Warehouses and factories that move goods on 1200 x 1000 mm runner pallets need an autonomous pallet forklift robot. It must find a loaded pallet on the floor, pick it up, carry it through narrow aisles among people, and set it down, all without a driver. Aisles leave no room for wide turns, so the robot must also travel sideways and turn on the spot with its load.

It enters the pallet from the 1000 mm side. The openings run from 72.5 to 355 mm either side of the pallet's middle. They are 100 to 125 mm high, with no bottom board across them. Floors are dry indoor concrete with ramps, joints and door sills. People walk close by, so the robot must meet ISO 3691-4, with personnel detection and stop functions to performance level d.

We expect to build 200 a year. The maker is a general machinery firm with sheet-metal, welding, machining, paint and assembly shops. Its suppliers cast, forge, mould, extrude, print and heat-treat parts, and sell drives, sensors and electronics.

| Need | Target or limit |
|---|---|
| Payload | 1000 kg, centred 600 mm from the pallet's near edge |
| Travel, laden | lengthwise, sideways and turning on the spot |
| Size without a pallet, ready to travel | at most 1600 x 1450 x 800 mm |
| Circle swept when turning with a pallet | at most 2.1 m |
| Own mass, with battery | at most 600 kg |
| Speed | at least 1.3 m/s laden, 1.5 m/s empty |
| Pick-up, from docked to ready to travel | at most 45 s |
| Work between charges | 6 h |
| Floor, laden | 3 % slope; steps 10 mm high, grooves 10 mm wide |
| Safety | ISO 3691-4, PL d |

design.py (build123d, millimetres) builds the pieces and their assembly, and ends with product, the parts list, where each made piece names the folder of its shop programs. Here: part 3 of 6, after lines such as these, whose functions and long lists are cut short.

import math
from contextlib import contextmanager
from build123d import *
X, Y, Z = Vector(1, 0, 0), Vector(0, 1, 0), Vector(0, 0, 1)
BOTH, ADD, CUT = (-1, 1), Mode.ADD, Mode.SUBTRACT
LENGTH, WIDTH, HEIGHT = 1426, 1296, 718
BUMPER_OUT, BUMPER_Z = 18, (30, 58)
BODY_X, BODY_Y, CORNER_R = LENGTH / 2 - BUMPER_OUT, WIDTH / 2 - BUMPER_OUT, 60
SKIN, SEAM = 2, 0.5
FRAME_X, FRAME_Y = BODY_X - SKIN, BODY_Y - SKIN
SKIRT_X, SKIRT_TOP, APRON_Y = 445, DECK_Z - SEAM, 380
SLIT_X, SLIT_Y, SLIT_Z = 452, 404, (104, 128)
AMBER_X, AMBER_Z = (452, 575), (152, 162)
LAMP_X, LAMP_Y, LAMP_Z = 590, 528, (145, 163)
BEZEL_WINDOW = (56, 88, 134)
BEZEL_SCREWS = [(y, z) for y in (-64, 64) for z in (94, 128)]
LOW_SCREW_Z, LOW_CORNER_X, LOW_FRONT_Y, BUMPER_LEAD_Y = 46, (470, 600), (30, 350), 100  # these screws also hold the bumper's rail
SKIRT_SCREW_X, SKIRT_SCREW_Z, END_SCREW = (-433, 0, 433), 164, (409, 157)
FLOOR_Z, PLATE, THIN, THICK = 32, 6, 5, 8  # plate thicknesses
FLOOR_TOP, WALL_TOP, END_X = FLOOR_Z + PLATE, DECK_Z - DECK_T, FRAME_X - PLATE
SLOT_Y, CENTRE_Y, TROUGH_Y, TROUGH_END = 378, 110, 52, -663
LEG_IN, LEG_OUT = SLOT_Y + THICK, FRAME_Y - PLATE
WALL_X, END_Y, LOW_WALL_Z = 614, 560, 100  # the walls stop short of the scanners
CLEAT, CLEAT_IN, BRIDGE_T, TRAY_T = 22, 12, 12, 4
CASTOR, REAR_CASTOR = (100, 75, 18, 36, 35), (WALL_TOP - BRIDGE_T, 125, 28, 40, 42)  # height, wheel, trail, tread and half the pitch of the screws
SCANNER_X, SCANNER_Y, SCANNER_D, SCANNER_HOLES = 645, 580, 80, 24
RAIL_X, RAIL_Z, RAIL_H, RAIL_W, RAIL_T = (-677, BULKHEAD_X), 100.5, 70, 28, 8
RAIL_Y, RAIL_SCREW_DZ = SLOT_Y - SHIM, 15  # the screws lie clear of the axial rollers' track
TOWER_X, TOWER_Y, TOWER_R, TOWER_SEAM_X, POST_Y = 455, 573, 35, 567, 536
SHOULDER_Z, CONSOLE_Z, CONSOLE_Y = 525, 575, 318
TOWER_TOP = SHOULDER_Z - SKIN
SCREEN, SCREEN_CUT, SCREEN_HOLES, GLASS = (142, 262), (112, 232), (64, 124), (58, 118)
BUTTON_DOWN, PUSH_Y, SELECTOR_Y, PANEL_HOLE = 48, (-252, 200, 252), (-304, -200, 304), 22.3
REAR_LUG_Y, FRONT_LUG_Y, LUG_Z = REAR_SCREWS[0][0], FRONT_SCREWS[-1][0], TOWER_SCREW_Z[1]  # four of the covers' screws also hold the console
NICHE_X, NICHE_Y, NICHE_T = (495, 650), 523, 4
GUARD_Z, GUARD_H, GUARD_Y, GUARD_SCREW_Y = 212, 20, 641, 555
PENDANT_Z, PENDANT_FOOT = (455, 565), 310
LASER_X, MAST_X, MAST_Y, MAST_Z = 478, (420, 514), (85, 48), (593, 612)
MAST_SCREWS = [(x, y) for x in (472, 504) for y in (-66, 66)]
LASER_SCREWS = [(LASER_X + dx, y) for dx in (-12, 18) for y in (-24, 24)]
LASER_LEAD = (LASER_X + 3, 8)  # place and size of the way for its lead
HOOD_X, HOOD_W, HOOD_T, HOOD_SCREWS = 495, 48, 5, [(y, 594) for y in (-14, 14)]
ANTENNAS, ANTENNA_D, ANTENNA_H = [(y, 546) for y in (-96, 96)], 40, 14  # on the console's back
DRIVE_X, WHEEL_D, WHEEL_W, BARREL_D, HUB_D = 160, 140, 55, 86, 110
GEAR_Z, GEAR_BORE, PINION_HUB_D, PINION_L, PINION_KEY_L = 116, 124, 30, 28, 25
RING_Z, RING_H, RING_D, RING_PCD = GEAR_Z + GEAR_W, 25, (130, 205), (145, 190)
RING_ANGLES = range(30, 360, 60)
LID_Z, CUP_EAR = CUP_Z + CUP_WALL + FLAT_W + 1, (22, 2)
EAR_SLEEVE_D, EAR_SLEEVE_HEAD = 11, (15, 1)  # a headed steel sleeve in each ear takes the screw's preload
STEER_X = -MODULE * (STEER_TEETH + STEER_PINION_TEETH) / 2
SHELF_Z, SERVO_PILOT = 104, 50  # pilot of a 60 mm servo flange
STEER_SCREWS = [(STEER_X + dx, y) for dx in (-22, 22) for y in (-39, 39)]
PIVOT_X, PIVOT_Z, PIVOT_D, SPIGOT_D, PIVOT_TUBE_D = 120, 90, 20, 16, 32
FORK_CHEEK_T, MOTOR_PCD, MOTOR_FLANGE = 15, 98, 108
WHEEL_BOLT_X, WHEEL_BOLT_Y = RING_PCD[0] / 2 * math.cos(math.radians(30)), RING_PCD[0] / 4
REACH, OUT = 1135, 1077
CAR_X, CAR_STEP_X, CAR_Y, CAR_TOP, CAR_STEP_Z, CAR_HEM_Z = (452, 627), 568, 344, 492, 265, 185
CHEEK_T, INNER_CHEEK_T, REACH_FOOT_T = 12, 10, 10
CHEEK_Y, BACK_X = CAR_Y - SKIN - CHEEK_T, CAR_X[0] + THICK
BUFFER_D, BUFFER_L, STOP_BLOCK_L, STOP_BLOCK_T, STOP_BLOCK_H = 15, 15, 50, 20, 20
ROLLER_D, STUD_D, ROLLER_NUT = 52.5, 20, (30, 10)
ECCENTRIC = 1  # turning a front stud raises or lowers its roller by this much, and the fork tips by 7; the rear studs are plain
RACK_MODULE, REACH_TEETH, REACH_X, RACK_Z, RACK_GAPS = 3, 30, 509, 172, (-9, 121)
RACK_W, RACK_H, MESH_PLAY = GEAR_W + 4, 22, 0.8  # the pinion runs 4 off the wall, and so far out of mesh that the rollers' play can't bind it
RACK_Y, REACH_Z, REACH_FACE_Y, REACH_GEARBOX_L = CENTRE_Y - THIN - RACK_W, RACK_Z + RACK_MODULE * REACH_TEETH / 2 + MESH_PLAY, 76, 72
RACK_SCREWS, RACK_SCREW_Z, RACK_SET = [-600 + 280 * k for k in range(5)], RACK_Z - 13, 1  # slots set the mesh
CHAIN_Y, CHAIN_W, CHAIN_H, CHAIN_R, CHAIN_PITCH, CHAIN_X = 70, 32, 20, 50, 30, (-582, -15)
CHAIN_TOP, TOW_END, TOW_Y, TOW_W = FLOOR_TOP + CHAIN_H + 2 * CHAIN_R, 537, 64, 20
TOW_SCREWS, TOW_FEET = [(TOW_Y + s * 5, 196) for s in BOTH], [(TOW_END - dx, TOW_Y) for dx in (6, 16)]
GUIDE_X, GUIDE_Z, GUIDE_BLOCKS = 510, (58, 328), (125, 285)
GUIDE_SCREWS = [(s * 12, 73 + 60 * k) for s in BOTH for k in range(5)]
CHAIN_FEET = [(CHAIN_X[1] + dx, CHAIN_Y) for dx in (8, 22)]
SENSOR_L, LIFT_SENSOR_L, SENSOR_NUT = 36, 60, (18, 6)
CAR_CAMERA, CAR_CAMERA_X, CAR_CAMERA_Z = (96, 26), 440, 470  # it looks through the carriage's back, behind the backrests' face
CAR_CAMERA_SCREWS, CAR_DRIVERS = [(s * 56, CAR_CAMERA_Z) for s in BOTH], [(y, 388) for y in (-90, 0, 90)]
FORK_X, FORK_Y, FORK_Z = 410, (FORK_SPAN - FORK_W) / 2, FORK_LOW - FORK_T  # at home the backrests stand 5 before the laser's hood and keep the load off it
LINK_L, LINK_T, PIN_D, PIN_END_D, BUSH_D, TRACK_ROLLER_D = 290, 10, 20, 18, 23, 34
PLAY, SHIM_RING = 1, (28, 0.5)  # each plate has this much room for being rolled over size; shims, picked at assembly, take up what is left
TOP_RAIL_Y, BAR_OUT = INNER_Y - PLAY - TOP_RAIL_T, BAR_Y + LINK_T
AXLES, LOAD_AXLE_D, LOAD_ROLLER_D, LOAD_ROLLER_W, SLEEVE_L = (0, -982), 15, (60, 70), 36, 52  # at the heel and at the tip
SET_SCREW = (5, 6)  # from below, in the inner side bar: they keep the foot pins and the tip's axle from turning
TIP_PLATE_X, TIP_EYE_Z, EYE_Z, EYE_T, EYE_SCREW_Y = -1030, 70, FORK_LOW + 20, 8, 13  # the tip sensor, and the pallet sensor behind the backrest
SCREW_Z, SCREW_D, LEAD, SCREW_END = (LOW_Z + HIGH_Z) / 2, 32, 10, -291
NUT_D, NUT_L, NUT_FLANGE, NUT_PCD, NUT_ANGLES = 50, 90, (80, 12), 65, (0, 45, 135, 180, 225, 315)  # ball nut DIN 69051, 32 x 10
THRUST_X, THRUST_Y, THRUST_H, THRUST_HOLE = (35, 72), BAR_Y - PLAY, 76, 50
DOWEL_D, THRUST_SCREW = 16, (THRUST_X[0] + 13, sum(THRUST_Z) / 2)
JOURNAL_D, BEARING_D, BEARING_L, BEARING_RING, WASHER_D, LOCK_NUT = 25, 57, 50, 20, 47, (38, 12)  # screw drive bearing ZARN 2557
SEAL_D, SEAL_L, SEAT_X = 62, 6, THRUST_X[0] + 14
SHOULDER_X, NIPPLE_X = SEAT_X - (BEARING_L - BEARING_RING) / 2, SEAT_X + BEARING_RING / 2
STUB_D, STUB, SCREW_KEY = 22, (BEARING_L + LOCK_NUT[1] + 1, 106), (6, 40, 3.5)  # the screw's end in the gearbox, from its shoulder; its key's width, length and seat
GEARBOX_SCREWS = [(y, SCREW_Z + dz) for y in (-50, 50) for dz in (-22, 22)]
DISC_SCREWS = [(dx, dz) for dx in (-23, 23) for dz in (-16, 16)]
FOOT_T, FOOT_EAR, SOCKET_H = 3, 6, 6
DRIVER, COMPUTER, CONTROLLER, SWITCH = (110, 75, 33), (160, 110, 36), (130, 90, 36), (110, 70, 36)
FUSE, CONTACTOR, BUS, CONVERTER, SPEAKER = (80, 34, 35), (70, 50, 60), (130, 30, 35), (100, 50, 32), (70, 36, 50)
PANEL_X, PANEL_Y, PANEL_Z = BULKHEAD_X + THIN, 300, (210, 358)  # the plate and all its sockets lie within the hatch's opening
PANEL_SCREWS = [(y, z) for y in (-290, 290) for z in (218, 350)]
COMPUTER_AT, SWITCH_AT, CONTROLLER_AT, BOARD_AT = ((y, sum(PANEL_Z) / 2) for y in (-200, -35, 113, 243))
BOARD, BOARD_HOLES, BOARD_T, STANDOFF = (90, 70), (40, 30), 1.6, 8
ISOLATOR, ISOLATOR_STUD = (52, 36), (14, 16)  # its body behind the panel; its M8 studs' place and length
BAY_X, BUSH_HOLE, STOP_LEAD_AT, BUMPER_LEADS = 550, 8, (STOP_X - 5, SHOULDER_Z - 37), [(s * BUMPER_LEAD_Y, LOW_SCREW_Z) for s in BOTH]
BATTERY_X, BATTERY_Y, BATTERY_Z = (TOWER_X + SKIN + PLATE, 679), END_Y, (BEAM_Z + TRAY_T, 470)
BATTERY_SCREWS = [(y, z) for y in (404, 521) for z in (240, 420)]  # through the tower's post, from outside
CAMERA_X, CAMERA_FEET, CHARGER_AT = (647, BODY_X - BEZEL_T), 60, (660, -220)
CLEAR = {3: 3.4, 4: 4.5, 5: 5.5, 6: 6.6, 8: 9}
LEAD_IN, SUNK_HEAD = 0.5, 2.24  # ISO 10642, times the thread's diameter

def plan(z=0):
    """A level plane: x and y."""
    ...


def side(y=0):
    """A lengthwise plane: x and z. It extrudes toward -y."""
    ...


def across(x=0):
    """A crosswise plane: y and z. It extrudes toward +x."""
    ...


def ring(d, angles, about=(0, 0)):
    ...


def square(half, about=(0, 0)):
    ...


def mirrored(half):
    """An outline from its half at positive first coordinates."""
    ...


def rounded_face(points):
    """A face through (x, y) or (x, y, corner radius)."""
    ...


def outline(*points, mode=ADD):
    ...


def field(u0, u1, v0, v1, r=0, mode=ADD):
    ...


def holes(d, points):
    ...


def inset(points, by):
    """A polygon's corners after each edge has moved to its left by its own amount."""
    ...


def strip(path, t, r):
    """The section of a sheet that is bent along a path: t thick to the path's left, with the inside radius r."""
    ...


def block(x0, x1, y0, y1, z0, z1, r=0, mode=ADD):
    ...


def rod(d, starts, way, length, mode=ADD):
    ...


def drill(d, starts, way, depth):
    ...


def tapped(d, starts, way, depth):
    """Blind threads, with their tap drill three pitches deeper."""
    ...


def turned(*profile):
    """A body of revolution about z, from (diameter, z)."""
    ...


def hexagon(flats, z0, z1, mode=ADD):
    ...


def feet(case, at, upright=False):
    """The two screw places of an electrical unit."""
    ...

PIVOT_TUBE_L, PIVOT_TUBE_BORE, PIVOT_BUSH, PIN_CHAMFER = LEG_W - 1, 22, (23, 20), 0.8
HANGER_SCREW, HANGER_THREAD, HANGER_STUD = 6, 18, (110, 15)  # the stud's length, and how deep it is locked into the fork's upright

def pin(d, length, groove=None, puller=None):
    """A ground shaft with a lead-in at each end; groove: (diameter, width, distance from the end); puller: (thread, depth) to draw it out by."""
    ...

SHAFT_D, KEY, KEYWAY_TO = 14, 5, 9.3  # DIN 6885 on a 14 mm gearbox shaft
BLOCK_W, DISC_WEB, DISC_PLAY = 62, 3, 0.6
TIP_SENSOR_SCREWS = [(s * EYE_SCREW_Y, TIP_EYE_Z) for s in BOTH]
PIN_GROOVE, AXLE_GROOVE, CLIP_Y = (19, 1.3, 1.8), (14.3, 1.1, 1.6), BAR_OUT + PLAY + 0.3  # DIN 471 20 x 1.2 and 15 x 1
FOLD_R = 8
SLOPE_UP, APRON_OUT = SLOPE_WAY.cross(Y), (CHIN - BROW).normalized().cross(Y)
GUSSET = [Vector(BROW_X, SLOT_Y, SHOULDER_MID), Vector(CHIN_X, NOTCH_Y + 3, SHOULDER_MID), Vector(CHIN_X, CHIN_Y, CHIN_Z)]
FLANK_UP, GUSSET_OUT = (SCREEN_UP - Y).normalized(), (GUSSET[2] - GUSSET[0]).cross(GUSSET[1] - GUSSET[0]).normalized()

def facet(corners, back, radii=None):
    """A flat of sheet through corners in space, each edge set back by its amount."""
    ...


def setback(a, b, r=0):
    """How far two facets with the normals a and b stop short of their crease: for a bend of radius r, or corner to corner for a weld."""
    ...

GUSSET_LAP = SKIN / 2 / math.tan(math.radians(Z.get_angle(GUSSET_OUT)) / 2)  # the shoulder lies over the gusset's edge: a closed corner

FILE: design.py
def make_console_gusset():
    with BuildPart() as gusset:
        facet(GUSSET, [GUSSET_LAP, 0, setback(GUSSET_OUT, APRON_OUT)], [0, 0.5, 0.5])
    return gusset.part


def make_console_back():
    with BuildPart() as back:
        with BuildSketch(across(TOWER_X)):
            outline(*mirrored([(SLOT_Y - SEAM, CAR_TOP + 8), (SLOT_Y - SEAM, TOWER_TOP - 0.1), (CONSOLE_Y - 0.6, CONSOLE_Z - SKIN - 0.1, FOLD_R)]))
            holes(12.5, ANTENNAS)
        extrude(amount=SKIN)
    return back.part


def make_console_lug():
    with BuildPart() as lug:
        with BuildSketch(across(-PLATE / 2)):
            outline((-CLEAT / 2, TOWER_TOP - LUG_Z), (-CLEAT / 2, -7, 6), (CLEAT / 2, -7, 6), (CLEAT / 2, TOWER_TOP - LUG_Z))
            holes(5, [(0, 0)])
        extrude(amount=PLATE)
    return lug.part


MAST_R = 6


def make_laser_base():
    with BuildPart() as base:
        block(*MAST_X, -MAST_Y[0], MAST_Y[0], CONSOLE_Z, MAST_Z[0], MAST_R)
        block(*MAST_X, -MAST_Y[1], MAST_Y[1], *MAST_Z, MAST_R)
        drill(CLEAR[4], [(x, y, CONSOLE_Z) for x, y in LASER_SCREWS], Z, MAST_Z[1] - CONSOLE_Z)
        drill(CLEAR[5], [(x, y, CONSOLE_Z) for x, y in MAST_SCREWS], Z, MAST_Z[0] - CONSOLE_Z)
        drill(LASER_LEAD[1], [(LASER_LEAD[0], 0, CONSOLE_Z)], Z, MAST_Z[1] - CONSOLE_Z)
        tapped(4, [(MAST_X[0], y, z) for y, z in HOOD_SCREWS], X, 9)
    return base.part


def make_laser_hood():
    back = MAST_X[0] - HOOD_T
    with BuildPart() as hood:
        with BuildSketch(side(HOOD_W / 2)):
            strip([(HOOD_X, HEIGHT), (back, HEIGHT), (back, CONSOLE_Z)], HOOD_T, 8)
        extrude(amount=HOOD_W)
        with BuildSketch(across(back)):  # a slim post, to shade the laser little
            for s in BOTH:
                outline((s * HOOD_W, MAST_Z[1]), (s * 12, MAST_Z[1] + 40, 10), (s * 12, HEIGHT - 40, 10), (s * HOOD_W, HEIGHT + 5))
            with Locations(*HOOD_SCREWS):
                Circle(CLEAR[4] / 2)
        extrude(amount=HOOD_T, mode=CUT)
        fillet(hood.edges().filter_by(Axis.Z).group_by(Axis.X)[-1], 18)
    return hood.part


def make_electrical_plate():
    with BuildPart() as plate:
        with BuildSketch(across(PANEL_X)):
            field(-PANEL_Y, PANEL_Y, *PANEL_Z, 6)
            holes(CLEAR[5], PANEL_SCREWS)
            holes(4, feet(COMPUTER, COMPUTER_AT) + feet(CONTROLLER, CONTROLLER_AT) + feet(SWITCH, SWITCH_AT))
            holes(3, [(BOARD_AT[0] + a * BOARD_HOLES[0], BOARD_AT[1] + b * BOARD_HOLES[1]) for a in BOTH for b in BOTH])
        extrude(amount=PLATE)
    return plate.part


def make_supply_board():
    with BuildPart() as board:
        with BuildSketch():
            Rectangle(*BOARD)
            with GridLocations(2 * BOARD_HOLES[0], 2 * BOARD_HOLES[1], 2, 2):
                Circle(1.6, mode=CUT)
        extrude(amount=BOARD_T)
    return board.part


# ---------------------------------------------------------------- bought: fasteners, bushes and bearings
def screw(kind, d, length):
    """ISO 4762 cap, ISO 7380 button and ISO 10642 countersunk screws."""
    key = {3: 2.5, 4: 3, 5: 4, 6: 5, 8: 6}[d] if kind == "Cap" else {3: 2, 4: 2.5, 5: 3, 6: 4, 8: 5}[d]
    cap, button = {3: 5.5, 4: 7, 5: 8.5, 6: 10, 8: 13}[d], {3: 5.7, 4: 7.6, 5: 9.5, 6: 10.5, 8: 14}[d]
    head = {"Cap": [(d, 0), (cap, 0), (cap, 0.9 * d), (0.9 * cap, d), (0, d)],
            "Button": [(d, 0), (button, 0), (button, 0.1 * d), (0.72 * button, 0.55 * d, 0.35 * d), (0, 0.55 * d)],
            "Sunk": [(d, -0.62 * d), (SUNK_HEAD * d, 0), (0, 0)]}[kind]
    with BuildPart() as part:
        turned((0, -length), (0.8 * d, -length), (d, 0.1 * d - length), *head)
        hexagon(key, head[-1][1] - 0.45 * d, d, CUT)
    return part.part


def make_set_screw():
    """ISO 4026."""
    d, length = SET_SCREW
    with BuildPart() as part:
        turned((0, -length), (3.5, -length), (d, 0.6 - length), (d, 0), (0, 0))
        hexagon(2.5, -2.3, 0, CUT)
    return part.part


def sleeve(bore, d, length):
    with BuildPart() as part:
        turned((bore, 0), (d, 0), (d, length), (bore, length))
    return part.part


def make_pin_bush():
    return sleeve(PIN_D + 0.02, BUSH_D, LINK_T)


def make_pivot_bush():
    return sleeve(PIVOT_D + 0.06, *PIVOT_BUSH)


def make_shaft_washer():
    return sleeve(5.3, 20, 1.2)

def make_ear_sleeve():
    (d, t), ear = EAR_SLEEVE_HEAD, CUP_EAR[1]
    with BuildPart() as limiter:
        turned((8.4, 0), (EAR_SLEEVE_D, 0), (EAR_SLEEVE_D, ear), (d, ear), (d, ear + t), (8.4, ear + t))
    return limiter.part


def make_shim_ring():
    return sleeve(PIN_D + 0.1, *SHIM_RING)


def make_hanger_stud():
    return pin(HANGER_SCREW, HANGER_STUD[0])


def make_stop_collar():
    return sleeve(PANEL_HOLE, 60, 2)


def make_dowel():
    return pin(DOWEL_D, 32, puller=(8, 16))


def circlip(groove):
    inner = groove[0] / 2
    with BuildPart() as clip:
        with BuildSketch():
            with Locations((0, 0.5)):
                Circle(inner + 1.9)
            field(-5.8, 5.8, -inner - 3.2, -inner / 2, 1.5)
            Circle(inner, mode=CUT)
            field(-1.8, 1.8, -2 * inner, 0, mode=CUT)
            holes(2, [(s * 3.8, -inner - 1.2) for s in BOTH])
        extrude(amount=groove[1] - 0.1)
    return clip.part


def make_circlip():
    return circlip(PIN_GROOVE)


def make_axle_circlip():
    return circlip(AXLE_GROOVE)


def key_solid(floor, start, length, mode=ADD, w=KEY):
    """A round-ended key, or its seat, along z and on the +x side of a shaft."""
    extrude(across(floor) * rounded_face([(y, z, w / 2) for y, z in ((-w / 2, start), (w / 2, start), (w / 2, start + length), (-w / 2, start + length))]), amount=w, dir=X, mode=mode)


def key(w, length):
    with BuildPart() as part:
        key_solid(0, 0, length, w=w)
    return part.part


def make_pinion_key():
    return key(KEY, PINION_KEY_L)


def make_screw_key():
    return key(*SCREW_KEY[:2])


def make_screw_seal():
    """Its lip runs on the bearing's shaft washer."""
    with BuildPart() as seal:
        turned((WASHER_D + 3, 0), (SEAL_D - 1, 0), (SEAL_D + 0.2, 0.8), (SEAL_D + 0.2, SEAL_L), (SEAL_D - 3, SEAL_L), (SEAL_D - 3, 2), (WASHER_D + 4, 2), (WASHER_D + 4, SEAL_L - 1), (WASHER_D, SEAL_L - 1.5))
    return seal.part


def make_grease_nipple():
    with BuildPart() as nipple:
        hexagon(9, 0, 12.5)
        rod(6, [(0, 0, 0)], -Z, 5.5)
        rod(6.5, [(0, 0, 8)], X, 12)
    return nipple.part


def make_panel_nut():
    with BuildPart() as nut:
        hexagon(26, -5, 0)
        Hole(11)
    return nut.part


def make_standoff():
    with BuildPart() as post:
        hexagon(5.5, 0, STANDOFF)
        rod(3, [(0, 0, 0)], -Z, 5.5)
        drill(3, [(0, 0, STANDOFF)], -Z, 6)
    return post.part


def make_slewing_ring_outer():
    with BuildPart() as race:
        turned((168, 0), (RING_D[1] - 0.04, 0), (RING_D[1] - 0.04, RING_H - 0.6), (RING_D[1] - 1.2, RING_H), (168, RING_H), (168, 18), (179, 12.5), (168, 7))
        drill(6, [(x, y, 0) for x, y in ring(RING_PCD[1], RING_ANGLES)], Z, RING_H)
    return race.part


def make_slewing_ring_inner():
    with BuildPart() as race:
        turned((RING_D[0], 0), (167.5, 0), (167.5, 7), (178.5, 12.5), (167.5, 18), (167.5, RING_H), (RING_D[0], RING_H))
        drill(8, [(x, y, 0) for x, y in ring(RING_PCD[0], RING_ANGLES)], Z, RING_H)
    return race.part


def make_screw_bearing_outer():
    with BuildPart() as race:
        low, high = (BEARING_L - BEARING_RING) / 2, (BEARING_L + BEARING_RING) / 2
        turned((35.06, low), (BEARING_D - 1, low), (BEARING_D, low + 0.5), (BEARING_D, high - 0.5), (BEARING_D - 1, high), (35.06, high))
    return race.part


def make_screw_bearing_inner():
    """The inner ring with its needles, and at each end a cage of axial rollers and a shaft washer."""
    half = [(JOURNAL_D, 0), (WASHER_D, 0), (WASHER_D, 10), (45, 10), (45, (BEARING_L - BEARING_RING) / 2 - 0.02), (35, (BEARING_L - BEARING_RING) / 2 - 0.02)]
    with BuildPart() as race:
        turned(*half, *((d, BEARING_L - z) for d, z in reversed(half)))
    return race.part


def make_lock_nut():
    d, length = LOCK_NUT
    with BuildPart() as nut:
        turned((JOURNAL_D, 0), (d - 5, 0), (d, 1), (d, length), (JOURNAL_D, length))
        with PolarLocations(d / 2, 4):
            Box(4, 5, 2 * length, mode=CUT)
    return nut.part


def thin_nut(d, flats, height):
    """ISO 4035."""
    corners = flats / math.cos(math.pi / 6)
    with BuildPart() as nut:
        turned((d, 0), (flats, 0), (corners + 0.2, 0.18 * height), (corners + 0.2, 0.82 * height), (flats, height), (d, height))
        hexagon(flats, 0, height, Mode.INTERSECT)
    return nut.part


def make_roller_nut():
    return thin_nut(STUD_D, *ROLLER_NUT)


def make_switch_nut():
    return thin_nut(12, *SENSOR_NUT)


def make_mast_nut():
    return thin_nut(5, 8, 2.7)


STUD_L, PLAIN_STUD_L, STUD_COLLAR = CHEEK_T + ROLLER_NUT[1] + 1, CHEEK_T - 0.5, RAIL_Y - RAIL_W - CHEEK_Y - CHEEK_T


def roller_stud(length, offset):
    """About the roller's axis."""
    with BuildPart() as stud:
        turned((0, 0), (40, 0), *((d, STUD_COLLAR + z) for d, z in ((40, 0), (30, 0), (30, 17.2), (36, 17.2), (36, 18.2), (18, 18.2), (16, 19.6), (0, 19.6))))
        rod(STUD_D, [(offset, 0, 0)], -Z, length)
        hexagon(10, -length, 8 - length, CUT)
    return stud.part


def make_roller_stud():
    return roller_stud(STUD_L, ECCENTRIC)


def make_plain_stud():
    return roller_stud(PLAIN_STUD_L, 0)


def make_roller_ring():
    with BuildPart() as tyre:
        turned((30.06, STUD_COLLAR + 0.1), (ROLLER_D, STUD_COLLAR + 0.1, 1.5), (ROLLER_D, STUD_COLLAR + 17.1, 1.5), (30.06, STUD_COLLAR + 17.1))
    return tyre.part


def make_plain_ring():
    return make_roller_ring()


def load_roller(d):
    half, bore = LOAD_ROLLER_W / 2, LOAD_AXLE_D + 0.02
    with BuildPart() as wheel:
        turned((bore, -half - 0.4), (21, -half - 0.4), (21, 1 - half), (d - 22, 1 - half), (d - 22, -half), (d, -half, 3), (d, half, 3), (d - 22, half), (d - 22, half - 1), (21, half - 1), (21, half + 0.4), (bore, half + 0.4))
    return wheel.part


def make_heel_roller():
    return load_roller(LOAD_ROLLER_D[0])


def make_load_roller():
    return load_roller(LOAD_ROLLER_D[1])


GUIDE_H = CHEEK_Y - FORK_Y - BAR_OUT - DISC_WEB
GUIDE_SECTION = mirrored([(21, 0), (21, 6), (18.5, 8), (18.5, 10), (21, 12), (21, 15)])


def make_guide_rail():
    with BuildPart() as rail:
        with BuildSketch(across(GUIDE_Z[0])):
            outline(*GUIDE_SECTION)
        extrude(amount=GUIDE_Z[1] - GUIDE_Z[0])
        drill(6, [(z, dx, 0) for dx, z in GUIDE_SCREWS], Z, 11)
    return rail.part


def make_guide_block():
    with BuildPart() as runner:
        with BuildSketch(across(-37)):
            field(-BLOCK_W / 2, BLOCK_W / 2, 4, GUIDE_H, 0.5)
            outline(*inset(GUIDE_SECTION, [-0.04] * len(GUIDE_SECTION)), mode=CUT)
        extrude(amount=74)
        drill(6, [(dz, dx, GUIDE_H) for dx, dz in DISC_SCREWS], -Z, 9)
    return runner.part


RACK_ZERO = REACH_X - OUT


def make_rack():
    m = RACK_MODULE
    pitch, slope = math.pi * m, math.tan(math.radians(20))
    gap = [(-1, m), (-1, -1.25 * m), (1, -1.25 * m), (1, m)]
    teeth = [(k * pitch + s * (pitch / 4 + z * slope), z) for k in range(*RACK_GAPS) for s, z in gap]
    with BuildPart() as rack:
        with BuildSketch(side(RACK_W)):
            outline((teeth[0][0] - 1, -RACK_H), (teeth[0][0] - 1, m), *teeth, (teeth[-1][0] + 1, m), (teeth[-1][0] + 1, -RACK_H))
            holes(6, [(x - RACK_ZERO, RACK_SCREW_Z - RACK_Z) for x in RACK_SCREWS])
        extrude(amount=RACK_W)
    return rack.part


SCREW_KEY_AT = STUB[0] + 2


def make_ball_screw():
    length = SHOULDER_X - SCREW_END
    with BuildPart() as spindle:
        turned((0, -length), (SCREW_D - 3, -length), (SCREW_D, 1.5 - length), (SCREW_D, 0), (JOURNAL_D, 0), (JOURNAL_D, STUB[0]), (STUB_D, STUB[0]), (STUB_D, STUB[1] - 1), (STUB_D - 1.6, STUB[1]), (0, STUB[1]))
        key_solid(STUB_D / 2 - SCREW_KEY[2], SCREW_KEY_AT, SCREW_KEY[1], CUT, SCREW_KEY[0])
    return spindle.part


def make_ball_nut():
    (d, flange), end = NUT_FLANGE, NUT_L - NUT_FLANGE[1]
    with BuildPart() as nut:
        turned((SCREW_D, -flange), (d, -flange), (d, 0), (NUT_D - 0.03, 0), (NUT_D - 0.03, end - 1), (NUT_D - 2, end), (SCREW_D, end))
        for s in BOTH:
            block(-d, d, s * 31, s * d, -flange, 0, mode=CUT)
        drill(CLEAR[8], [(x, y, 0) for x, y in ring(NUT_PCD, NUT_ANGLES)], -Z, flange)
    return nut.part


def make_buffer():
    with BuildPart() as buffer:
        turned((0, -10), (4, -10), (4, 0), (BUFFER_D, 0), (BUFFER_D, BUFFER_L, 2), (0, BUFFER_L))
    return buffer.part


def drag_chain(keep):
    x, end, (low, high) = CHAIN_X[0], TOW_END - OUT, (FLOOR_TOP, CHAIN_TOP)
    bend = Vector(x, 0, (low + high) / 2)
    with BuildPart() as chain:
        with BuildSketch(side(CHAIN_Y + CHAIN_W / 2)):
            outline((CHAIN_X[1], low), (x - CHAIN_R - CHAIN_H / 2, low, CHAIN_R + CHAIN_H / 2), (x - CHAIN_R - CHAIN_H / 2, high, CHAIN_R + CHAIN_H / 2), (end, high),
                    (end, high - CHAIN_H), (x - CHAIN_R + CHAIN_H / 2, high - CHAIN_H, CHAIN_R - CHAIN_H / 2), (x - CHAIN_R + CHAIN_H / 2, low + CHAIN_H, CHAIN_R - CHAIN_H / 2), (CHAIN_X[1], low + CHAIN_H))
        extrude(amount=CHAIN_W)
        with BuildSketch(side(CHAIN_Y + CHAIN_W / 2 - 3)):  # the room for the cables, and the openings between the crossbars
            strip([(CHAIN_X[1], low + 4), (x - CHAIN_R - CHAIN_H / 2 + 4, low + 4), (x - CHAIN_R - CHAIN_H / 2 + 4, high - 4), (end, high - 4)][::-1], CHAIN_H - 8, CHAIN_R - CHAIN_H / 2 + 4)
            with Locations(*((x + 15 + CHAIN_PITCH * k, low + CHAIN_H / 2) for k in range(int((CHAIN_X[1] - x) / CHAIN_PITCH)))):
                Rectangle(16, CHAIN_H + 2)
            with Locations((bend.X, bend.Z)):
                with PolarLocations(CHAIN_R, 4, 112.5, 180):
                    Rectangle(CHAIN_H + 4, 14)
        extrude(amount=CHAIN_W - 6, mode=CUT)
        block(CHAIN_X[1] - 4, CHAIN_X[1] + 30, CHAIN_Y - CHAIN_W / 2, CHAIN_Y + CHAIN_W / 2, low, low + 4)
        drill(4, [(*p, low) for p in CHAIN_FEET], Z, 4)
        drill(3, [(u - OUT, y, high) for u, y in TOW_FEET], -Z, 4)
        split(bisect_by=plan(high - CHAIN_H - (0.9 if keep == Keep.TOP else 1.1)), keep=keep)
    return chain.part


def make_grommet():
    with BuildPart() as grommet:
        turned((5.2, -1.5), (11, -1.5), (11, 0), (BUSH_HOLE + 0.3, 0), (BUSH_HOLE + 0.3, PLATE - 0.5), (BUSH_HOLE - 1, PLATE), (5.2, PLATE))
    return grommet.part


def make_drag_chain():
    return drag_chain(Keep.BOTTOM)


def make_drag_chain_end():
    return drag_chain(Keep.TOP)


# ---------------------------------------------------------------- bought: wheels and drives
def castor_plate(height, d, trail, tread, screws):
    with BuildPart() as plate:
        block(-screws - 10, screws + 10, -screws - 10, screws + 10, height - 10, height, 8)
        drill(8, [(*p, height) for p in square(screws)], -Z, 10)
        turned(*((across_it, height - dz) for across_it, dz in ((0, 18), (50, 18), (50, 14), (40, 14), (40, 10), (0, 10))))
    return plate.part


def castor_fork(height, d, trail, tread, screws):
    with BuildPart() as fork:
        with BuildSketch(side(8)):
            outline((-trail - 16, d / 2 - 16, 15), (-trail + 18, d / 2 - 16, 12), (screws - 7, height - 22), (7 - screws, height - 22))
            holes(15.1, [(-trail, d / 2)])
        extrude(amount=16)
        turned(*((across_it, height - dz) for across_it, dz in ((0, 22), (2 * screws + 6, 22), (2 * screws + 6, 10.1), (40.1, 10.1), (40.1, 13.9), (50.1, 13.9), (50.1, 18.1), (0, 18.1))))
    return fork.part


def castor_wheels(height, d, trail, tread, screws):
    half = [(0, tread + 8), (36, tread + 8), (36, tread + 10), (d, tread + 10, 3), (d, 10, 3), (24, 10), (24, 8.2), (15, 8.2)]
    with BuildPart() as wheels:
        turned(*half, *((p[0], -p[1], *p[2:]) for p in reversed(half)))
    return wheels.part


def make_castor_plate():
    return castor_plate(*CASTOR)


def make_castor_fork():
    return castor_fork(*CASTOR)


def make_castor_wheels():
    return castor_wheels(*CASTOR)


def make_rear_castor_plate():
    return castor_plate(*REAR_CASTOR)


def make_rear_castor_fork():
    return castor_fork(*REAR_CASTOR)


def make_rear_castor_wheels():
    return castor_wheels(*REAR_CASTOR)


CHEEK_IN, HUB_W = WHEEL_BOLT_Y - FORK_CHEEK_T / 2, 44


def make_traction_motor():
    """Along z: encoder and brake at the top, the planetary stages inside the hub, and the winding below."""
    seat, flange = BARREL_D - 0.03, HUB_W / 2 + 0.2
    with BuildPart() as motor:
        turned((0, -92), (seat - 4, -92), (seat, -90), (seat, -CHEEK_IN), (MOTOR_FLANGE, -CHEEK_IN), (MOTOR_FLANGE, -flange), (90, -flange), (90, flange), (MOTOR_FLANGE, flange), (MOTOR_FLANGE, CHEEK_IN),
               (seat, CHEEK_IN), (seat, 45), (84, 46), (84, 72), (80, 72), (80, 74), (84, 74), (84, 80), (60, 80), (60, 92, 2), (0, 92))
        for s in BOTH:
            drill(5, [(x, y, s * CHEEK_IN) for x, y in ring(MOTOR_PCD, range(45, 360, 90))], -s * Z, CHEEK_IN - flange)
    return motor.part


def make_traction_hub():
    with BuildPart() as hub:
        turned((90.1, -HUB_W / 2), (HUB_D - 1, -HUB_W / 2), (HUB_D, 0.5 - HUB_W / 2), (HUB_D, HUB_W / 2 - 0.5), (HUB_D - 1, HUB_W / 2), (90.1, HUB_W / 2))
    return hub.part


def make_drive_tyre():
    with BuildPart() as tyre:
        turned((HUB_D, -WHEEL_W / 2), (WHEEL_D, -WHEEL_W / 2, 4), (WHEEL_D, WHEEL_W / 2, 4), (HUB_D, WHEEL_W / 2))
    return tyre.part


def servo(size, winding, brake):
    """A servo motor on its flange at z = 0: winding, brake, encoder, and a socket on +x."""
    h = size / 2
    with BuildPart() as motor:
        block(-h, h, -h, h, 0, 10, 5)
        with BuildSketch(plan(10)):
            outline(*mirrored([(h - 10, -h), (h, 10 - h), (h, h - 10), (h - 10, h)]))
        extrude(amount=winding - 10)
        if brake:
            rod(size - 4, [(0, 0, winding)], Z, brake)
        rod(size - 14, [(0, 0, winding + brake)], Z, 20)
        block(h, h + 12, -10, 10, winding - 30, winding - 8, 2)
    return motor.part


STEER_SERVO, REACH_SERVO, LIFT_SERVO = (60, 100, 0), (60, 92, 26), (80, 120, 36)


def make_steering_servo():
    return servo(*STEER_SERVO)


def make_reach_servo():
    return servo(*REACH_SERVO)


def make_lift_servo():
    return servo(*LIFT_SERVO)


def make_steering_gearbox():
    """Right-angle planetary gearbox; its face is z = 0."""
    with BuildPart() as case:
        block(-31, 31, -46, 46, -8, 0, 5)
        block(-31, 31, -31, 31, -64, -8, 4)
        rod(58, [(-31, 0, -34)], -X, 44)
        rod(SERVO_PILOT - 0.03, [(0, 0, 0)], Z, 4)
        drill(17.1, [(0, 0, 4)], -Z, 30)
        drill(22.1, [(0, 0, -10)], -Z, 6)
        drill(CLEAR[5], [(x - STEER_X, y, 0) for x, y in STEER_SCREWS], -Z, 8)
    return case.part


def make_reach_gearbox():
    with BuildPart() as case:
        block(-31, 31, -31, 31, -22, 0, 4)
        rod(60, [(0, 0, -22)], -Z, REACH_GEARBOX_L - 34)
        block(-30, 30, -30, 30, -REACH_GEARBOX_L, 12 - REACH_GEARBOX_L, 5)
        rod(SERVO_PILOT - 0.03, [(0, 0, 0)], Z, 4)
        drill(17.1, [(0, 0, 4)], -Z, 30)
        drill(22.1, [(0, 0, -10)], -Z, 6)
        drill(5, [(x, y, 0) for x, y in ring(70, range(45, 360, 90))], -Z, 12)
    return case.part


def output_shaft(shoulder):
    end = shoulder + PINION_L - 0.5
    with BuildPart() as shaft:
        turned((0, -25), (17, -25), (17, -15.95), (22, -15.95), (22, -10.05), (17, -10.05), (17, shoulder), (SHAFT_D, shoulder), (SHAFT_D, end - 0.5), (SHAFT_D - 1, end), (0, end))
        key_solid(SHAFT_D / 2 - 3, shoulder + 1, PINION_KEY_L, CUT)
        drill(5, [(0, 0, end)], -Z, 13)
    return shaft.part


def make_steering_output():
    return output_shaft(GEAR_Z - SHELF_Z)


def make_reach_output():
    return output_shaft(RACK_Y - REACH_FACE_Y)


GEARBOX_END = THRUST_X[1] + 70
LIFT_MOTOR_X, LIFT_MOTOR_Z, QUILL_COLLAR = GEARBOX_END - 40, SCREW_Z + 118, GEARBOX_END - 32


def make_lift_gearbox():
    """Right-angle gearbox with a hollow output; its spigot holds the screw bearing's outer ring."""
    face, back = THRUST_X[1], GEARBOX_END
    with BuildPart() as case:
        block(face, face + 8, -58, 58, SCREW_Z - 35, SCREW_Z + 35)
        block(face + 8, back, -38, 38, SCREW_Z - 37, SCREW_Z + 38, 4)
        rod(58, [(LIFT_MOTOR_X, 0, SCREW_Z + 35)], Z, LIFT_MOTOR_Z - SCREW_Z - 47)
        block(LIFT_MOTOR_X - 40, back, -40, 40, LIFT_MOTOR_Z - 12, LIFT_MOTOR_Z, 5)
        rod(BEARING_D - 0.03, [(face, 0, SCREW_Z)], -X, face - SEAT_X - BEARING_RING)
        drill(THRUST_HOLE, [(SHOULDER_X, 0, SCREW_Z)], X, STUB[0])
        drill(36.1, [(face, 0, SCREW_Z)], X, back - face - 1)
        drill(42.1, [(QUILL_COLLAR, 0, SCREW_Z)], X, 10)
        drill(CLEAR[6], [(face, y, z) for y, z in GEARBOX_SCREWS], X, 8)
    return case.part


def make_lift_output():
    with BuildPart() as quill:
        start, end, collar = STUB[0] + 0.5, STUB[1] + 0.5, QUILL_COLLAR + 0.05 - SHOULDER_X
        turned((STUB_D, start), (36, start), (36, collar), (42, collar), (42, collar + 9.9), (36, collar + 9.9), (36, end), (STUB_D, end))
        block(0, STUB_D / 2 + 2.8, -SCREW_KEY[0] / 2, SCREW_KEY[0] / 2, start, end, mode=CUT)
    return quill.part


# ---------------------------------------------------------------- bought: electrics
def unit(size, fins=0, sides=()):
    """A cased unit on a foot with two screw holes; its keyed sockets lie on the sides named, or else on top."""
    length, width, height = size
    with BuildPart() as case:
        block(-length / 2 - 2 * FOOT_EAR, length / 2 + 2 * FOOT_EAR, -width / 2, width / 2, 0, FOOT_T, 3)
        block(-length / 2, length / 2, -width / 2, width / 2, FOOT_T, height, 3)
        drill(CLEAR[4], [(*p, 0) for p in feet(size, (0, 0))], Z, FOOT_T)
        if fins:
            with Locations((0, 0, height)):
                with GridLocations(0, (width - 8) / fins, 1, fins):
                    Box(length, 5, 10, mode=CUT)
        for s in sides:
            block(5 - length / 2, length / 2 - 5, s * width / 2, s * (width / 2 + SOCKET_H), height / 2 - 8, height / 2 + 8)
        if not sides:
            block(5 - length / 2, length / 2 - 5, -8, 8, height - 5, height + SOCKET_H)
    return case.part


def make_servo_driver():
    return unit(DRIVER, 7)


def make_computer():
    return unit(COMPUTER, 11, BOTH)


def make_safety_controller():
    return unit(CONTROLLER, 0, BOTH)


def make_network_switch():
    return unit(SWITCH, 0, BOTH)


def make_main_fuse():
    return unit(FUSE)


def make_contactor():
    return unit(CONTACTOR)


def make_bus_block():
    return unit(BUS)


def make_converter():
    return unit(CONVERTER, 5)


def make_speaker():
    return unit(SPEAKER, 3)


def make_battery():
    with BuildPart() as pack:
        block(BATTERY_X[0] + 2, BATTERY_X[1], -BATTERY_Y, -LEG_IN, *BATTERY_Z, 8)
        rod(16, [(BATTERY_X[0], -y, z) for y, z in BATTERY_SCREWS], X, 2)  # it stands off the post on its tapped bosses
        block(BATTERY_X[0] + 30, BATTERY_X[0] + 130, -LEG_IN - 110, -LEG_IN - 70, BATTERY_Z[1] - 20, BATTERY_Z[1], 10, CUT)  # grip
        drill(6, [(BATTERY_X[0], -y, z) for y, z in BATTERY_SCREWS], X, 12)
    return pack.part


def make_scanner():
    """It looks toward +x; its two screw holes lie in its base."""
    r = SCANNER_D / 2
    with BuildPart() as scanner:
        with BuildSketch(plan(FLOOR_TOP)):
            outline((r, -r, r), (r, r, r), (-r, r, 8), (-r, -r, 8))
        extrude(amount=LOW_WALL_Z - FLOOR_TOP)
        turned((0, LOW_WALL_Z), (56, LOW_WALL_Z), (64, SLIT_Z[1] - 4), (64, SLIT_Z[1] + 2, 2), (0, SLIT_Z[1] + 2))
        drill(4, [(0, s * SCANNER_HOLES, FLOOR_TOP) for s in BOTH], Z, 8)
    return scanner.part


def make_front_camera():
    with BuildPart() as camera:
        block(*CAMERA_X, -80, 80, FLOOR_TOP, BEZEL_WINDOW[2] + 6, 3)
        drill(18, [(CAMERA_X[1], y, sum(BEZEL_WINDOW[1:]) / 2) for y in (-32, 0, 32)], -X, 3)
        drill(4, [(sum(CAMERA_X) / 2, s * CAMERA_FEET, FLOOR_TOP) for s in BOTH], Z, 8)
        drill(4, [(CAMERA_X[1], y, z) for y, z in BEZEL_SCREWS], -X, 8)
    return camera.part


def make_pallet_camera():
    with BuildPart() as camera:
        with BuildSketch(across(CAR_CAMERA_X)):
            with Locations((0, CAR_CAMERA_Z)):
                RectangleRounded(*CAR_CAMERA, 8)
        extrude(amount=BACK_X - CAR_CAMERA_X)
        with BuildSketch(across(BACK_X)):
            with Locations((0, CAR_CAMERA_Z)):
                RectangleRounded(CAR_CAMERA[0] + 30, CAR_CAMERA[1], 8)
            holes(CLEAR[4], CAR_CAMERA_SCREWS)
        extrude(amount=FOOT_T)
        drill(12, [(CAR_CAMERA_X, y, CAR_CAMERA_Z) for y in (-28, 0, 28)], X, 2)
    return camera.part


def make_pallet_sensor():
    """It lies on x = 0 and looks toward -x."""
    with BuildPart() as sensor:
        block(0, EYE_T, -18, 18, -10, 10, 1)
        rod(10, [(0, 0, 0)], -X, 4)
        drill(CLEAR[3], [(0, s * EYE_SCREW_Y, 0) for s in BOTH], X, EYE_T)
    return sensor.part


def make_antenna():
    with BuildPart() as puck:
        turned((0, -12), (12, -12), (12, 0), (ANTENNA_D, 0), (ANTENNA_D - 4, ANTENNA_H, 4), (0, ANTENNA_H))
    return puck.part


def make_charging_block():
    with BuildPart() as pad:
        block(-22, 22, -72, 72, -8, 0, 4)
        for s in BOTH:
            block(-15, 15, s * 10, s * 50, -11, -8, 3)
        drill(CLEAR[4], [(0, s * 62, 0) for s in BOTH], -Z, 8)
    return pad.part


def barrel_switch(length):
    """Its face is z = 0."""
    with BuildPart() as switch:
        turned((0, 0), (12, 0), (12, length - 6), (8, length - 6), (8, length), (0, length))
    return switch.part


def make_proximity_switch():
    return barrel_switch(SENSOR_L)


def make_lift_switch():
    return barrel_switch(LIFT_SENSOR_L)


def make_tip_sensor():
    with BuildPart() as sensor:
        block(TIP_PLATE_X - 12, TIP_PLATE_X, -18, 18, TIP_EYE_Z - 10, TIP_EYE_Z + 10, 1)
        rod(10, [(TIP_PLATE_X - 12, 0, TIP_EYE_Z)], -X, 4)
        drill(CLEAR[3], [(TIP_PLATE_X, y, z) for y, z in TIP_SENSOR_SCREWS], -X, 12)
    return sensor.part


def make_laser_body():
    with BuildPart() as laser:
        block(-32.5, 32.5, -32.5, 32.5, 0, 30, 6)
        turned((0, 30), (58, 30), (50, 39), (0, 39))
        drill(4, [(x - LASER_X, y, 0) for x, y in LASER_SCREWS], Z, 8)
    return laser.part


def make_laser_dome():
    with BuildPart() as dome:
        turned((0, 39), (44, 39), (44, 63, 21), (0, 63))
    return dome.part


def make_screen_case():
    with BuildPart() as case:
        block(-SCREEN[0] / 2, SCREEN[0] / 2, -SCREEN[1] / 2, SCREEN[1] / 2, 0, 5, 4)
        block(-SCREEN_CUT[0] / 2, SCREEN_CUT[0] / 2, -SCREEN_CUT[1] / 2, SCREEN_CUT[1] / 2, -12, 0, 2)
        block(-GLASS[0] - 1, GLASS[0] + 1, -GLASS[1] - 1, GLASS[1] + 1, 4, 5, mode=CUT)
        drill(3, [(a * SCREEN_HOLES[0], b * SCREEN_HOLES[1], 0) for a in BOTH for b in BOTH], Z, 4.5)
    return case.part


def make_screen_glass():
    with BuildPart() as glass:
        block(-GLASS[0], GLASS[0], -GLASS[1], GLASS[1], 4, 5)
    return glass.part


def make_push_button():
    with BuildPart() as button:
        turned((0, -32), (18, -32), (18, -18), (22, -18), (22, 0), (32, 0), (32, 6, 1.5), (24, 6), (24, 5), (22, 5), (22, 8, 1), (0, 8))
    return button.part


def make_selector():
    with BuildPart() as switch:
        turned((0, -32), (18, -32), (18, -18), (22, -18), (22, 0), (30, 0), (30, 8, 1.5), (0, 8))
        block(-13, 13, -4, 4, 8, 20, 3)
    return switch.part


def make_isolator():
    """Its body lies behind the panel, at z = 0; neck and key pass through the hole."""
    (d, deep), (apart, stud) = ISOLATOR, ISOLATOR_STUD
    with BuildPart() as switch:
        turned((0, -deep), (d, -deep, 3), (d, 0, 2), (22, 0), (22, 13), (14, 13), (14, 18), (0, 18))
        rod(8, [(s * apart, 0, -deep) for s in BOTH], -Z, stud)
        block(-10, 10, -4, 4, 18, 36, 3)
    return switch.part


def make_panel_socket():
    with BuildPart() as socket:
        turned((0, -22), (22, -22), (22, 0), (30, 0), (30, 4), (24, 4), (24, 16), (18, 16), (18, 8), (0, 8))
    return socket.part


def make_charging_socket():
    with BuildPart() as socket:
        block(-22, 22, -36, 36, 0, 8, 5)
        block(-16, 16, -28, 28, 8, 12, 4)
        rod(22, [(0, 0, 0)], -Z, 22)
    return socket.part


ESTOP_D = 22  # threaded body in the hole
ESTOP_COLLAR = 29.5  # collar diameter
ESTOP_COLLAR_H = 11  # collar height
ESTOP_HEAD = 40  # mushroom head diameter
ESTOP_HEAD_H = 19  # head height
ESTOP_RISE = 39  # head's top above the panel, without a key
ESTOP_TRAVEL = 5  # travel to the latch
ESTOP_KEY_D = 0  # lock barrel in the head, 0 for twist release
ESTOP_PANEL = 2  # panel thickness that it is drawn for
ESTOP_MAX_PANEL = 5  # thickest panel
ESTOP_NUT = 29  # fixing ring diameter
ESTOP_NUT_H = 6  # fixing ring height
ESTOP_DEEP = 47  # depth behind the panel's front, without solder tabs
ESTOP_BLOCK_W = 10  # width of one contact block
ESTOP_BLOCK_L = 38  # length of the contact blocks
ESTOP_BLOCKS = 2  # contact blocks side by side
ESTOP_SCREW = 5.5  # head of a terminal screw, turned from behind (0: solder tabs)
ESTOP_TERM_W = 0  # solder tab's width (0: screw terminals)
ESTOP_TERM_T = 0  # solder tab's thickness
ESTOP_TERM_L = 0  # solder tab's length


def make_estop_body():
    with BuildPart() as body:
        Cylinder(ESTOP_COLLAR / 2, ESTOP_COLLAR_H, align=(Align.CENTER, Align.CENTER, Align.MIN))
        fillet(body.edges().group_by(Axis.Z)[-1], 1.2)
        Cylinder(ESTOP_D / 2, ESTOP_MAX_PANEL + ESTOP_NUT_H + 2, rotation=(180, 0, 0), align=(Align.CENTER, Align.CENTER, Align.MIN))
        with Locations((0, 0, ESTOP_COLLAR_H)):
            Cylinder(0.41 * ESTOP_D + 0.15, 2 * ESTOP_TRAVEL + 2, mode=Mode.SUBTRACT)  # the head's stem slides here
    return body.part


def make_estop_head():
    with BuildPart() as head:
        with Locations((0, 0, ESTOP_RISE - ESTOP_HEAD_H / 2)):
            Cylinder(ESTOP_HEAD / 2, ESTOP_HEAD_H)
        fillet(head.edges().group_by(Axis.Z)[-1], 0.5 * ESTOP_HEAD_H)
        fillet(head.edges().group_by(Axis.Z)[0], 1.5)
        with Locations((0, 0, ESTOP_COLLAR_H - 0.8)):
            Cylinder(0.41 * ESTOP_D, ESTOP_RISE - ESTOP_COLLAR_H - 2, align=(Align.CENTER, Align.CENTER, Align.MIN))
        if ESTOP_KEY_D:
            with Locations((0, 0, ESTOP_RISE - 1)):
                Cylinder(ESTOP_KEY_D / 2, 5, align=(Align.CENTER, Align.CENTER, Align.MIN))
            with Locations((0, 0, ESTOP_RISE + 4)):
                Box(2, 0.55 * ESTOP_KEY_D, 6, mode=Mode.SUBTRACT)  # keyway
        else:
            with BuildSketch(Plane.XY.offset(ESTOP_RISE)):  # arrows that show the way to turn
                for a in (0, 120, 240):
                    SlotArc(CenterArc((0, 0), 0.19 * ESTOP_HEAD, a, 60), 0.035 * ESTOP_HEAD)
                    with Locations(Location((0.19 * ESTOP_HEAD * math.cos(math.radians(a)), 0.19 * ESTOP_HEAD * math.sin(math.radians(a)), 0), (0, 0, a + 30))):
                        RegularPolygon(0.07 * ESTOP_HEAD, 3)
            extrude(amount=-0.7, mode=Mode.SUBTRACT)
    return head.part


def make_estop_nut():
    with BuildPart() as nut:
        with Locations((0, 0, -ESTOP_PANEL - ESTOP_NUT_H / 2)):
            Cylinder(ESTOP_NUT / 2, ESTOP_NUT_H)
            with PolarLocations(ESTOP_NUT / 2, 12):
                Cylinder(0.05 * ESTOP_NUT, ESTOP_NUT_H, mode=Mode.SUBTRACT)
            Cylinder(ESTOP_D / 2, ESTOP_NUT_H, mode=Mode.SUBTRACT)
    return nut.part


def make_estop_contacts():
    top = -ESTOP_MAX_PANEL - ESTOP_NUT_H - 2
    with BuildPart() as contacts:
        with Locations((0, 0, top - 3)):
            Box(ESTOP_COLLAR, ESTOP_COLLAR, 6)  # coupling on the body's end
        fillet(contacts.edges().filter_by(Axis.Z), 2)
        with Locations((0, 0, (top - 6 - ESTOP_DEEP) / 2)):
            with GridLocations(ESTOP_BLOCK_W, 0, ESTOP_BLOCKS, 1):
                Box(ESTOP_BLOCK_W - 0.3, ESTOP_BLOCK_L, ESTOP_DEEP + top - 6)
        if ESTOP_SCREW:
            with GridLocations(ESTOP_BLOCK_W, ESTOP_BLOCK_L, ESTOP_BLOCKS, 2):
                with Locations((0, 0, 8 - ESTOP_DEEP)):
                    Box(4.5, 12, 4.5, mode=Mode.SUBTRACT)  # the wire goes in at the block's end
            with GridLocations(ESTOP_BLOCK_W, ESTOP_BLOCK_L - 10, ESTOP_BLOCKS, 2):
                with Locations((0, 0, -ESTOP_DEEP)):
                    Cylinder(ESTOP_SCREW / 2 + 0.5, 6, mode=Mode.SUBTRACT)
                with Locations((0, 0, 2.2 - ESTOP_DEEP)):
                    Cylinder(ESTOP_SCREW / 2, 2.4)  # terminal screw, sunk
                with Locations((0, 0, 1 - ESTOP_DEEP)):
                    Box(ESTOP_SCREW, 1, 1.6, mode=Mode.SUBTRACT)
        else:
            with Locations((0, 0, -ESTOP_DEEP - ESTOP_TERM_L / 2)):
                with GridLocations(ESTOP_BLOCK_W, ESTOP_BLOCK_L - 1.6 * ESTOP_TERM_W, ESTOP_BLOCKS, 2):
                    Box(ESTOP_TERM_W, ESTOP_TERM_T, ESTOP_TERM_L)
    return contacts.part


PENDANT_X, PENDANT_HALF = sum(NICHE_X) / 2, 72
PENDANT_STOP = (PENDANT_X, GUARD_Y - 26, PENDANT_Z[0] + 80)


def pendant_section(wall=0):
    x0, x1, (z0, z1) = PENDANT_X - PENDANT_HALF + wall, PENDANT_X + PENDANT_HALF - wall, PENDANT_Z
    outline((x0 + 8, z0 + wall, 12), (x1 - 8, z0 + wall, 12), (x1, z1 - 20 - wall, 12), (PENDANT_X, z1 + 6 - wall, 150 - 4 * wall), (x0, z1 - 20 - wall, 12))

def make_pendant_case():
    with BuildPart() as case:
        with BuildSketch(side(GUARD_Y)):
            pendant_section()
        extrude(amount=95)
        with BuildSketch(side(GUARD_Y)):
            pendant_section(5)
        extrude(amount=28, mode=CUT)
        rod(44, [(PENDANT_X, NICHE_Y + NICHE_T, PENDANT_Z[0] + 30)], Y, 22)  # holding magnet
        with BuildSketch(plan(PENDANT_Z[0] + 2)):
            with Locations((PENDANT_X, 580)):
                Ellipse(22, 18)
        with BuildSketch(plan(PENDANT_FOOT + 14)):
            with Locations((PENDANT_X, 568)):
                Ellipse(19, 16)
        loft()
        block(PENDANT_X - 23, PENDANT_X + 23, 548, 588, PENDANT_FOOT, PENDANT_FOOT + 14, 16)
    return case.part


def make_pendant_keys():
    with BuildPart() as keys:
        with BuildSketch(side(GUARD_Y - 26)):
            pendant_section(8)
        extrude(amount=2)
        rod(30, [(PENDANT_X, GUARD_Y - 26, PENDANT_Z[0] + 40)], Y, 18)
        rod(16, [(PENDANT_X + s * 42, GUARD_Y - 26, PENDANT_Z[0] + z) for s in BOTH for z in (26, 62)], Y, 6)
        drill(12, [PENDANT_STOP], -Y, 2)
    return keys.part


def make_pendant_stop():
    with BuildPart() as button:
        turned((0, -2), (12.04, -2), (12.04, 0), (16, 0), (16, 8), (28, 10), (28, 20, 4), (0, 20))
    return button.part


def make_corner_lamp():
    """About the middle of its height, so that it serves either hand."""
    half = (LAMP_Z[1] - LAMP_Z[0]) / 2
    with BuildPart() as lamp:
        with BuildSketch():
            strip([(FRAME_X, LAMP_Y - 4), (FRAME_X, FRAME_Y), (LAMP_X - 4, FRAME_Y)], 7, CORNER_R - SKIN - 7)
        extrude(amount=half + 3, both=True)
        with BuildSketch():
            strip([(BODY_X, LAMP_Y + 2.5), (BODY_X, BODY_Y), (LAMP_X + 2.5, BODY_Y)], SKIN + 1, CORNER_R - SKIN - 1)
        extrude(amount=half - 0.3, both=True)
    return lamp.part


def make_amber_lamp():
    length, half = (AMBER_X[1] - AMBER_X[0]) / 2, (AMBER_Z[1] - AMBER_Z[0]) / 2
    with BuildPart() as lamp:
        block(-length - 2, length + 2, -half - 3, half + 3, -7, 0)
        block(0.3 - length, length - 0.3, 0.3 - half, half - 0.3, 0, SKIN + 0.5)
    return lamp.part


BUMPER_MID, BUMPER_FOOT = sum(BUMPER_Z) / 2, [(0, 9), (3.5, 9), (3.5, 9.8), (6, 9)]  # the rail's barbed edge
LOW_SCREWS = [(Vector(x, BODY_Y), Y) for x in (*SKIRT_SCREW_X, *(s * x for s in BOTH for x in LOW_CORNER_X))]
LOW_SCREWS += [(Vector(BODY_X, y), X) for y in (*LOW_FRONT_Y, END_SCREW[0])] + [(Vector(-BODY_X, END_SCREW[0]), -X)]


def round_the_base(half):
    """A section, given by its upper half, runs round one side of the base; it lies about z = 0, so that it serves either hand."""
    with BuildLine(mode=Mode.PRIVATE) as path:
        FilletPolyline((BODY_X, SEAM), (BODY_X, BODY_Y), (-BODY_X, BODY_Y), (-BODY_X, APRON_Y), radius=CORNER_R)
    section = [(BODY_X + p[0], s * p[1], *p[2:]) for s in BOTH for p in half[::s]]
    sweep(side(SEAM) * rounded_face(section), path=path.line)


def make_bumper():
    half = (BUMPER_Z[1] - BUMPER_Z[0]) / 2
    with BuildPart() as edge:
        round_the_base([(BUMPER_OUT, half, 10), (0, half), *BUMPER_FOOT])
    return edge.part


def make_bumper_rail():
    with BuildPart() as rail:
        round_the_base([*BUMPER_FOOT, (6, 7.5), (SKIN, 7.5)])
        for p, way, d in [*((*screw, CLEAR[5]) for screw in LOW_SCREWS), (Vector(BODY_X, BUMPER_LEAD_Y), X, BUSH_HOLE)]:
            with BuildSketch(Plane(p, x_dir=Z, z_dir=way)):
                SlotCenterToCenter(2 * (LOW_SCREW_Z - BUMPER_MID), d)
            extrude(amount=SKIN, mode=CUT)
    return rail.part


# ---------------------------------------------------------------- layout: each copy's place, body and step of assembly
PLACES, BODIES, JOINS, ORDER, JOINTS, LOOPS, COUPLES, STOPS, SPRINGS, DRIVES, WHEELS, TOOLS = {}, {"chassis": []}, [], [], [], [], [], [], [], [], [], []
BENCH = [dict(frame=Location(), body="chassis", steps=ORDER)]
HERE = [Location()]


def point(*p):
    return [round(v, 3) for v in (BENCH[-1]["frame"] * Pos(*p)).position]


def heading(way):
    return [round(v, 5) for v in Vector(*point(*(way * 1000))) / 1000 - Vector(*point(0, 0, 0)) / 1000]


def at(origin, z=Z, x=None):
    return Location(Plane(origin, x_dir=x, z_dir=z))


def other_hand(origin, u, normal):
    """Turns a flat piece over into its mirror image across y = 0."""
    flip = lambda v: Vector(v.X, -v.Y, v.Z)
    return at(flip(origin), -flip(normal), flip(u)) * at(origin, normal, u).inverse()


def place(piece, places=HERE, body=None):
    known = PLACES.setdefault(piece, [])
    names = [f"{piece}-{len(known) + k + 1}" for k in range(len(places))]
    known += [BENCH[-1]["frame"] * p for p in places]
    BODIES.setdefault(body or BENCH[-1]["body"], []).extend(names)
    return names


def step(names, way=Z, travel=600):
    """way: where they come from, or a list of moves from their place outward."""
    moves = {"path": [heading(m) for m in way]} if isinstance(way, list) else {"from": heading(way), "travel": travel}
    BENCH[-1]["steps"].append({"put": names, **moves})
    return names


def join(kind, ones, others):
    pairs = zip(ones, others) if len(ones) == len(others) else ((a, b) for a in ones for b in others)
    JOINS.extend([a, b, kind] for a, b in pairs)


def put(piece, places=HERE, way=Z, body=None, travel=600, **joins):
    names = step(place(piece, places, body), way, travel)
    for kind, others in joins.items():
        for other in others if isinstance(others, tuple) else (others,):
            join(kind, names, other)
    return names


def screws(kind, d, length, points, way, body=None, path=None):
    """Those on the drive units, rails, carriage and forks go in with thread locker. path: their moves, where they start among other pieces."""
    return put(f"{kind} screw M{d}x{length}", [at(p, way) for p in points], path or way, body, length + 2)


@contextmanager
def group(name, way=Z, travel=600, frame=Location(), body=None):
    """What is built aside and then goes in as one."""
    BENCH.append(dict(frame=BENCH[-1]["frame"] * frame, body=body or BENCH[-1]["body"], steps=[]))
    yield
    ORDER.append({"group": name, "steps": BENCH.pop()["steps"]})
    step([f"@{name}"], way, travel)


@contextmanager
def within(frame):
    BENCH.append({**BENCH[-1], "frame": BENCH[-1]["frame"] * frame})
    yield
    BENCH.pop()


def joint(name, kind, on, origin, axis, **more):
    """A joint has the name of the body that it moves."""
    JOINTS.append({"name": name, "type": kind, "on": on, "moves": name, "at": point(*origin), "axis": heading(axis), **more})


def mount(piece, size, frame, way=None, path=None):
    """An electrical unit and its two screws."""
    names = put(piece, [frame], way or Plane(frame).z_dir)
    with within(frame):
        screws("Cap", 4, 8, [(*p, FOOT_T) for p in feet(size, (0, 0))], Z, path=path)
    return names


def panel_part(piece, frame, wall):
    with within(frame):
        put(piece, travel=60)
        put("Panel nut", [Pos(0, 0, -wall)], -Z, travel=34)


def proximity_switch(piece, length, face, way, wall, then):
    """It screws through a tapped wall whose back lies this far behind its face; a nut locks the gap that is set."""
    put(piece, [at(face, way)], [way * (wall + 1), then])
    put("Switch nut", [at(Vector(*face) + way * wall, way)], [way * (length - wall + 1), then])


def pallet_sensor(x, y, z, way=X):
    put("Pallet sensor", [Pos(x, y, z)], way)
    screws("Cap", 3, 16, [(x + EYE_T, y + s * EYE_SCREW_Y, z) for s in BOTH], X)


SIDES = {-1: "near", 1: "far"}
TURN = {1: Location(), -1: Rot(0, 0, 180)}
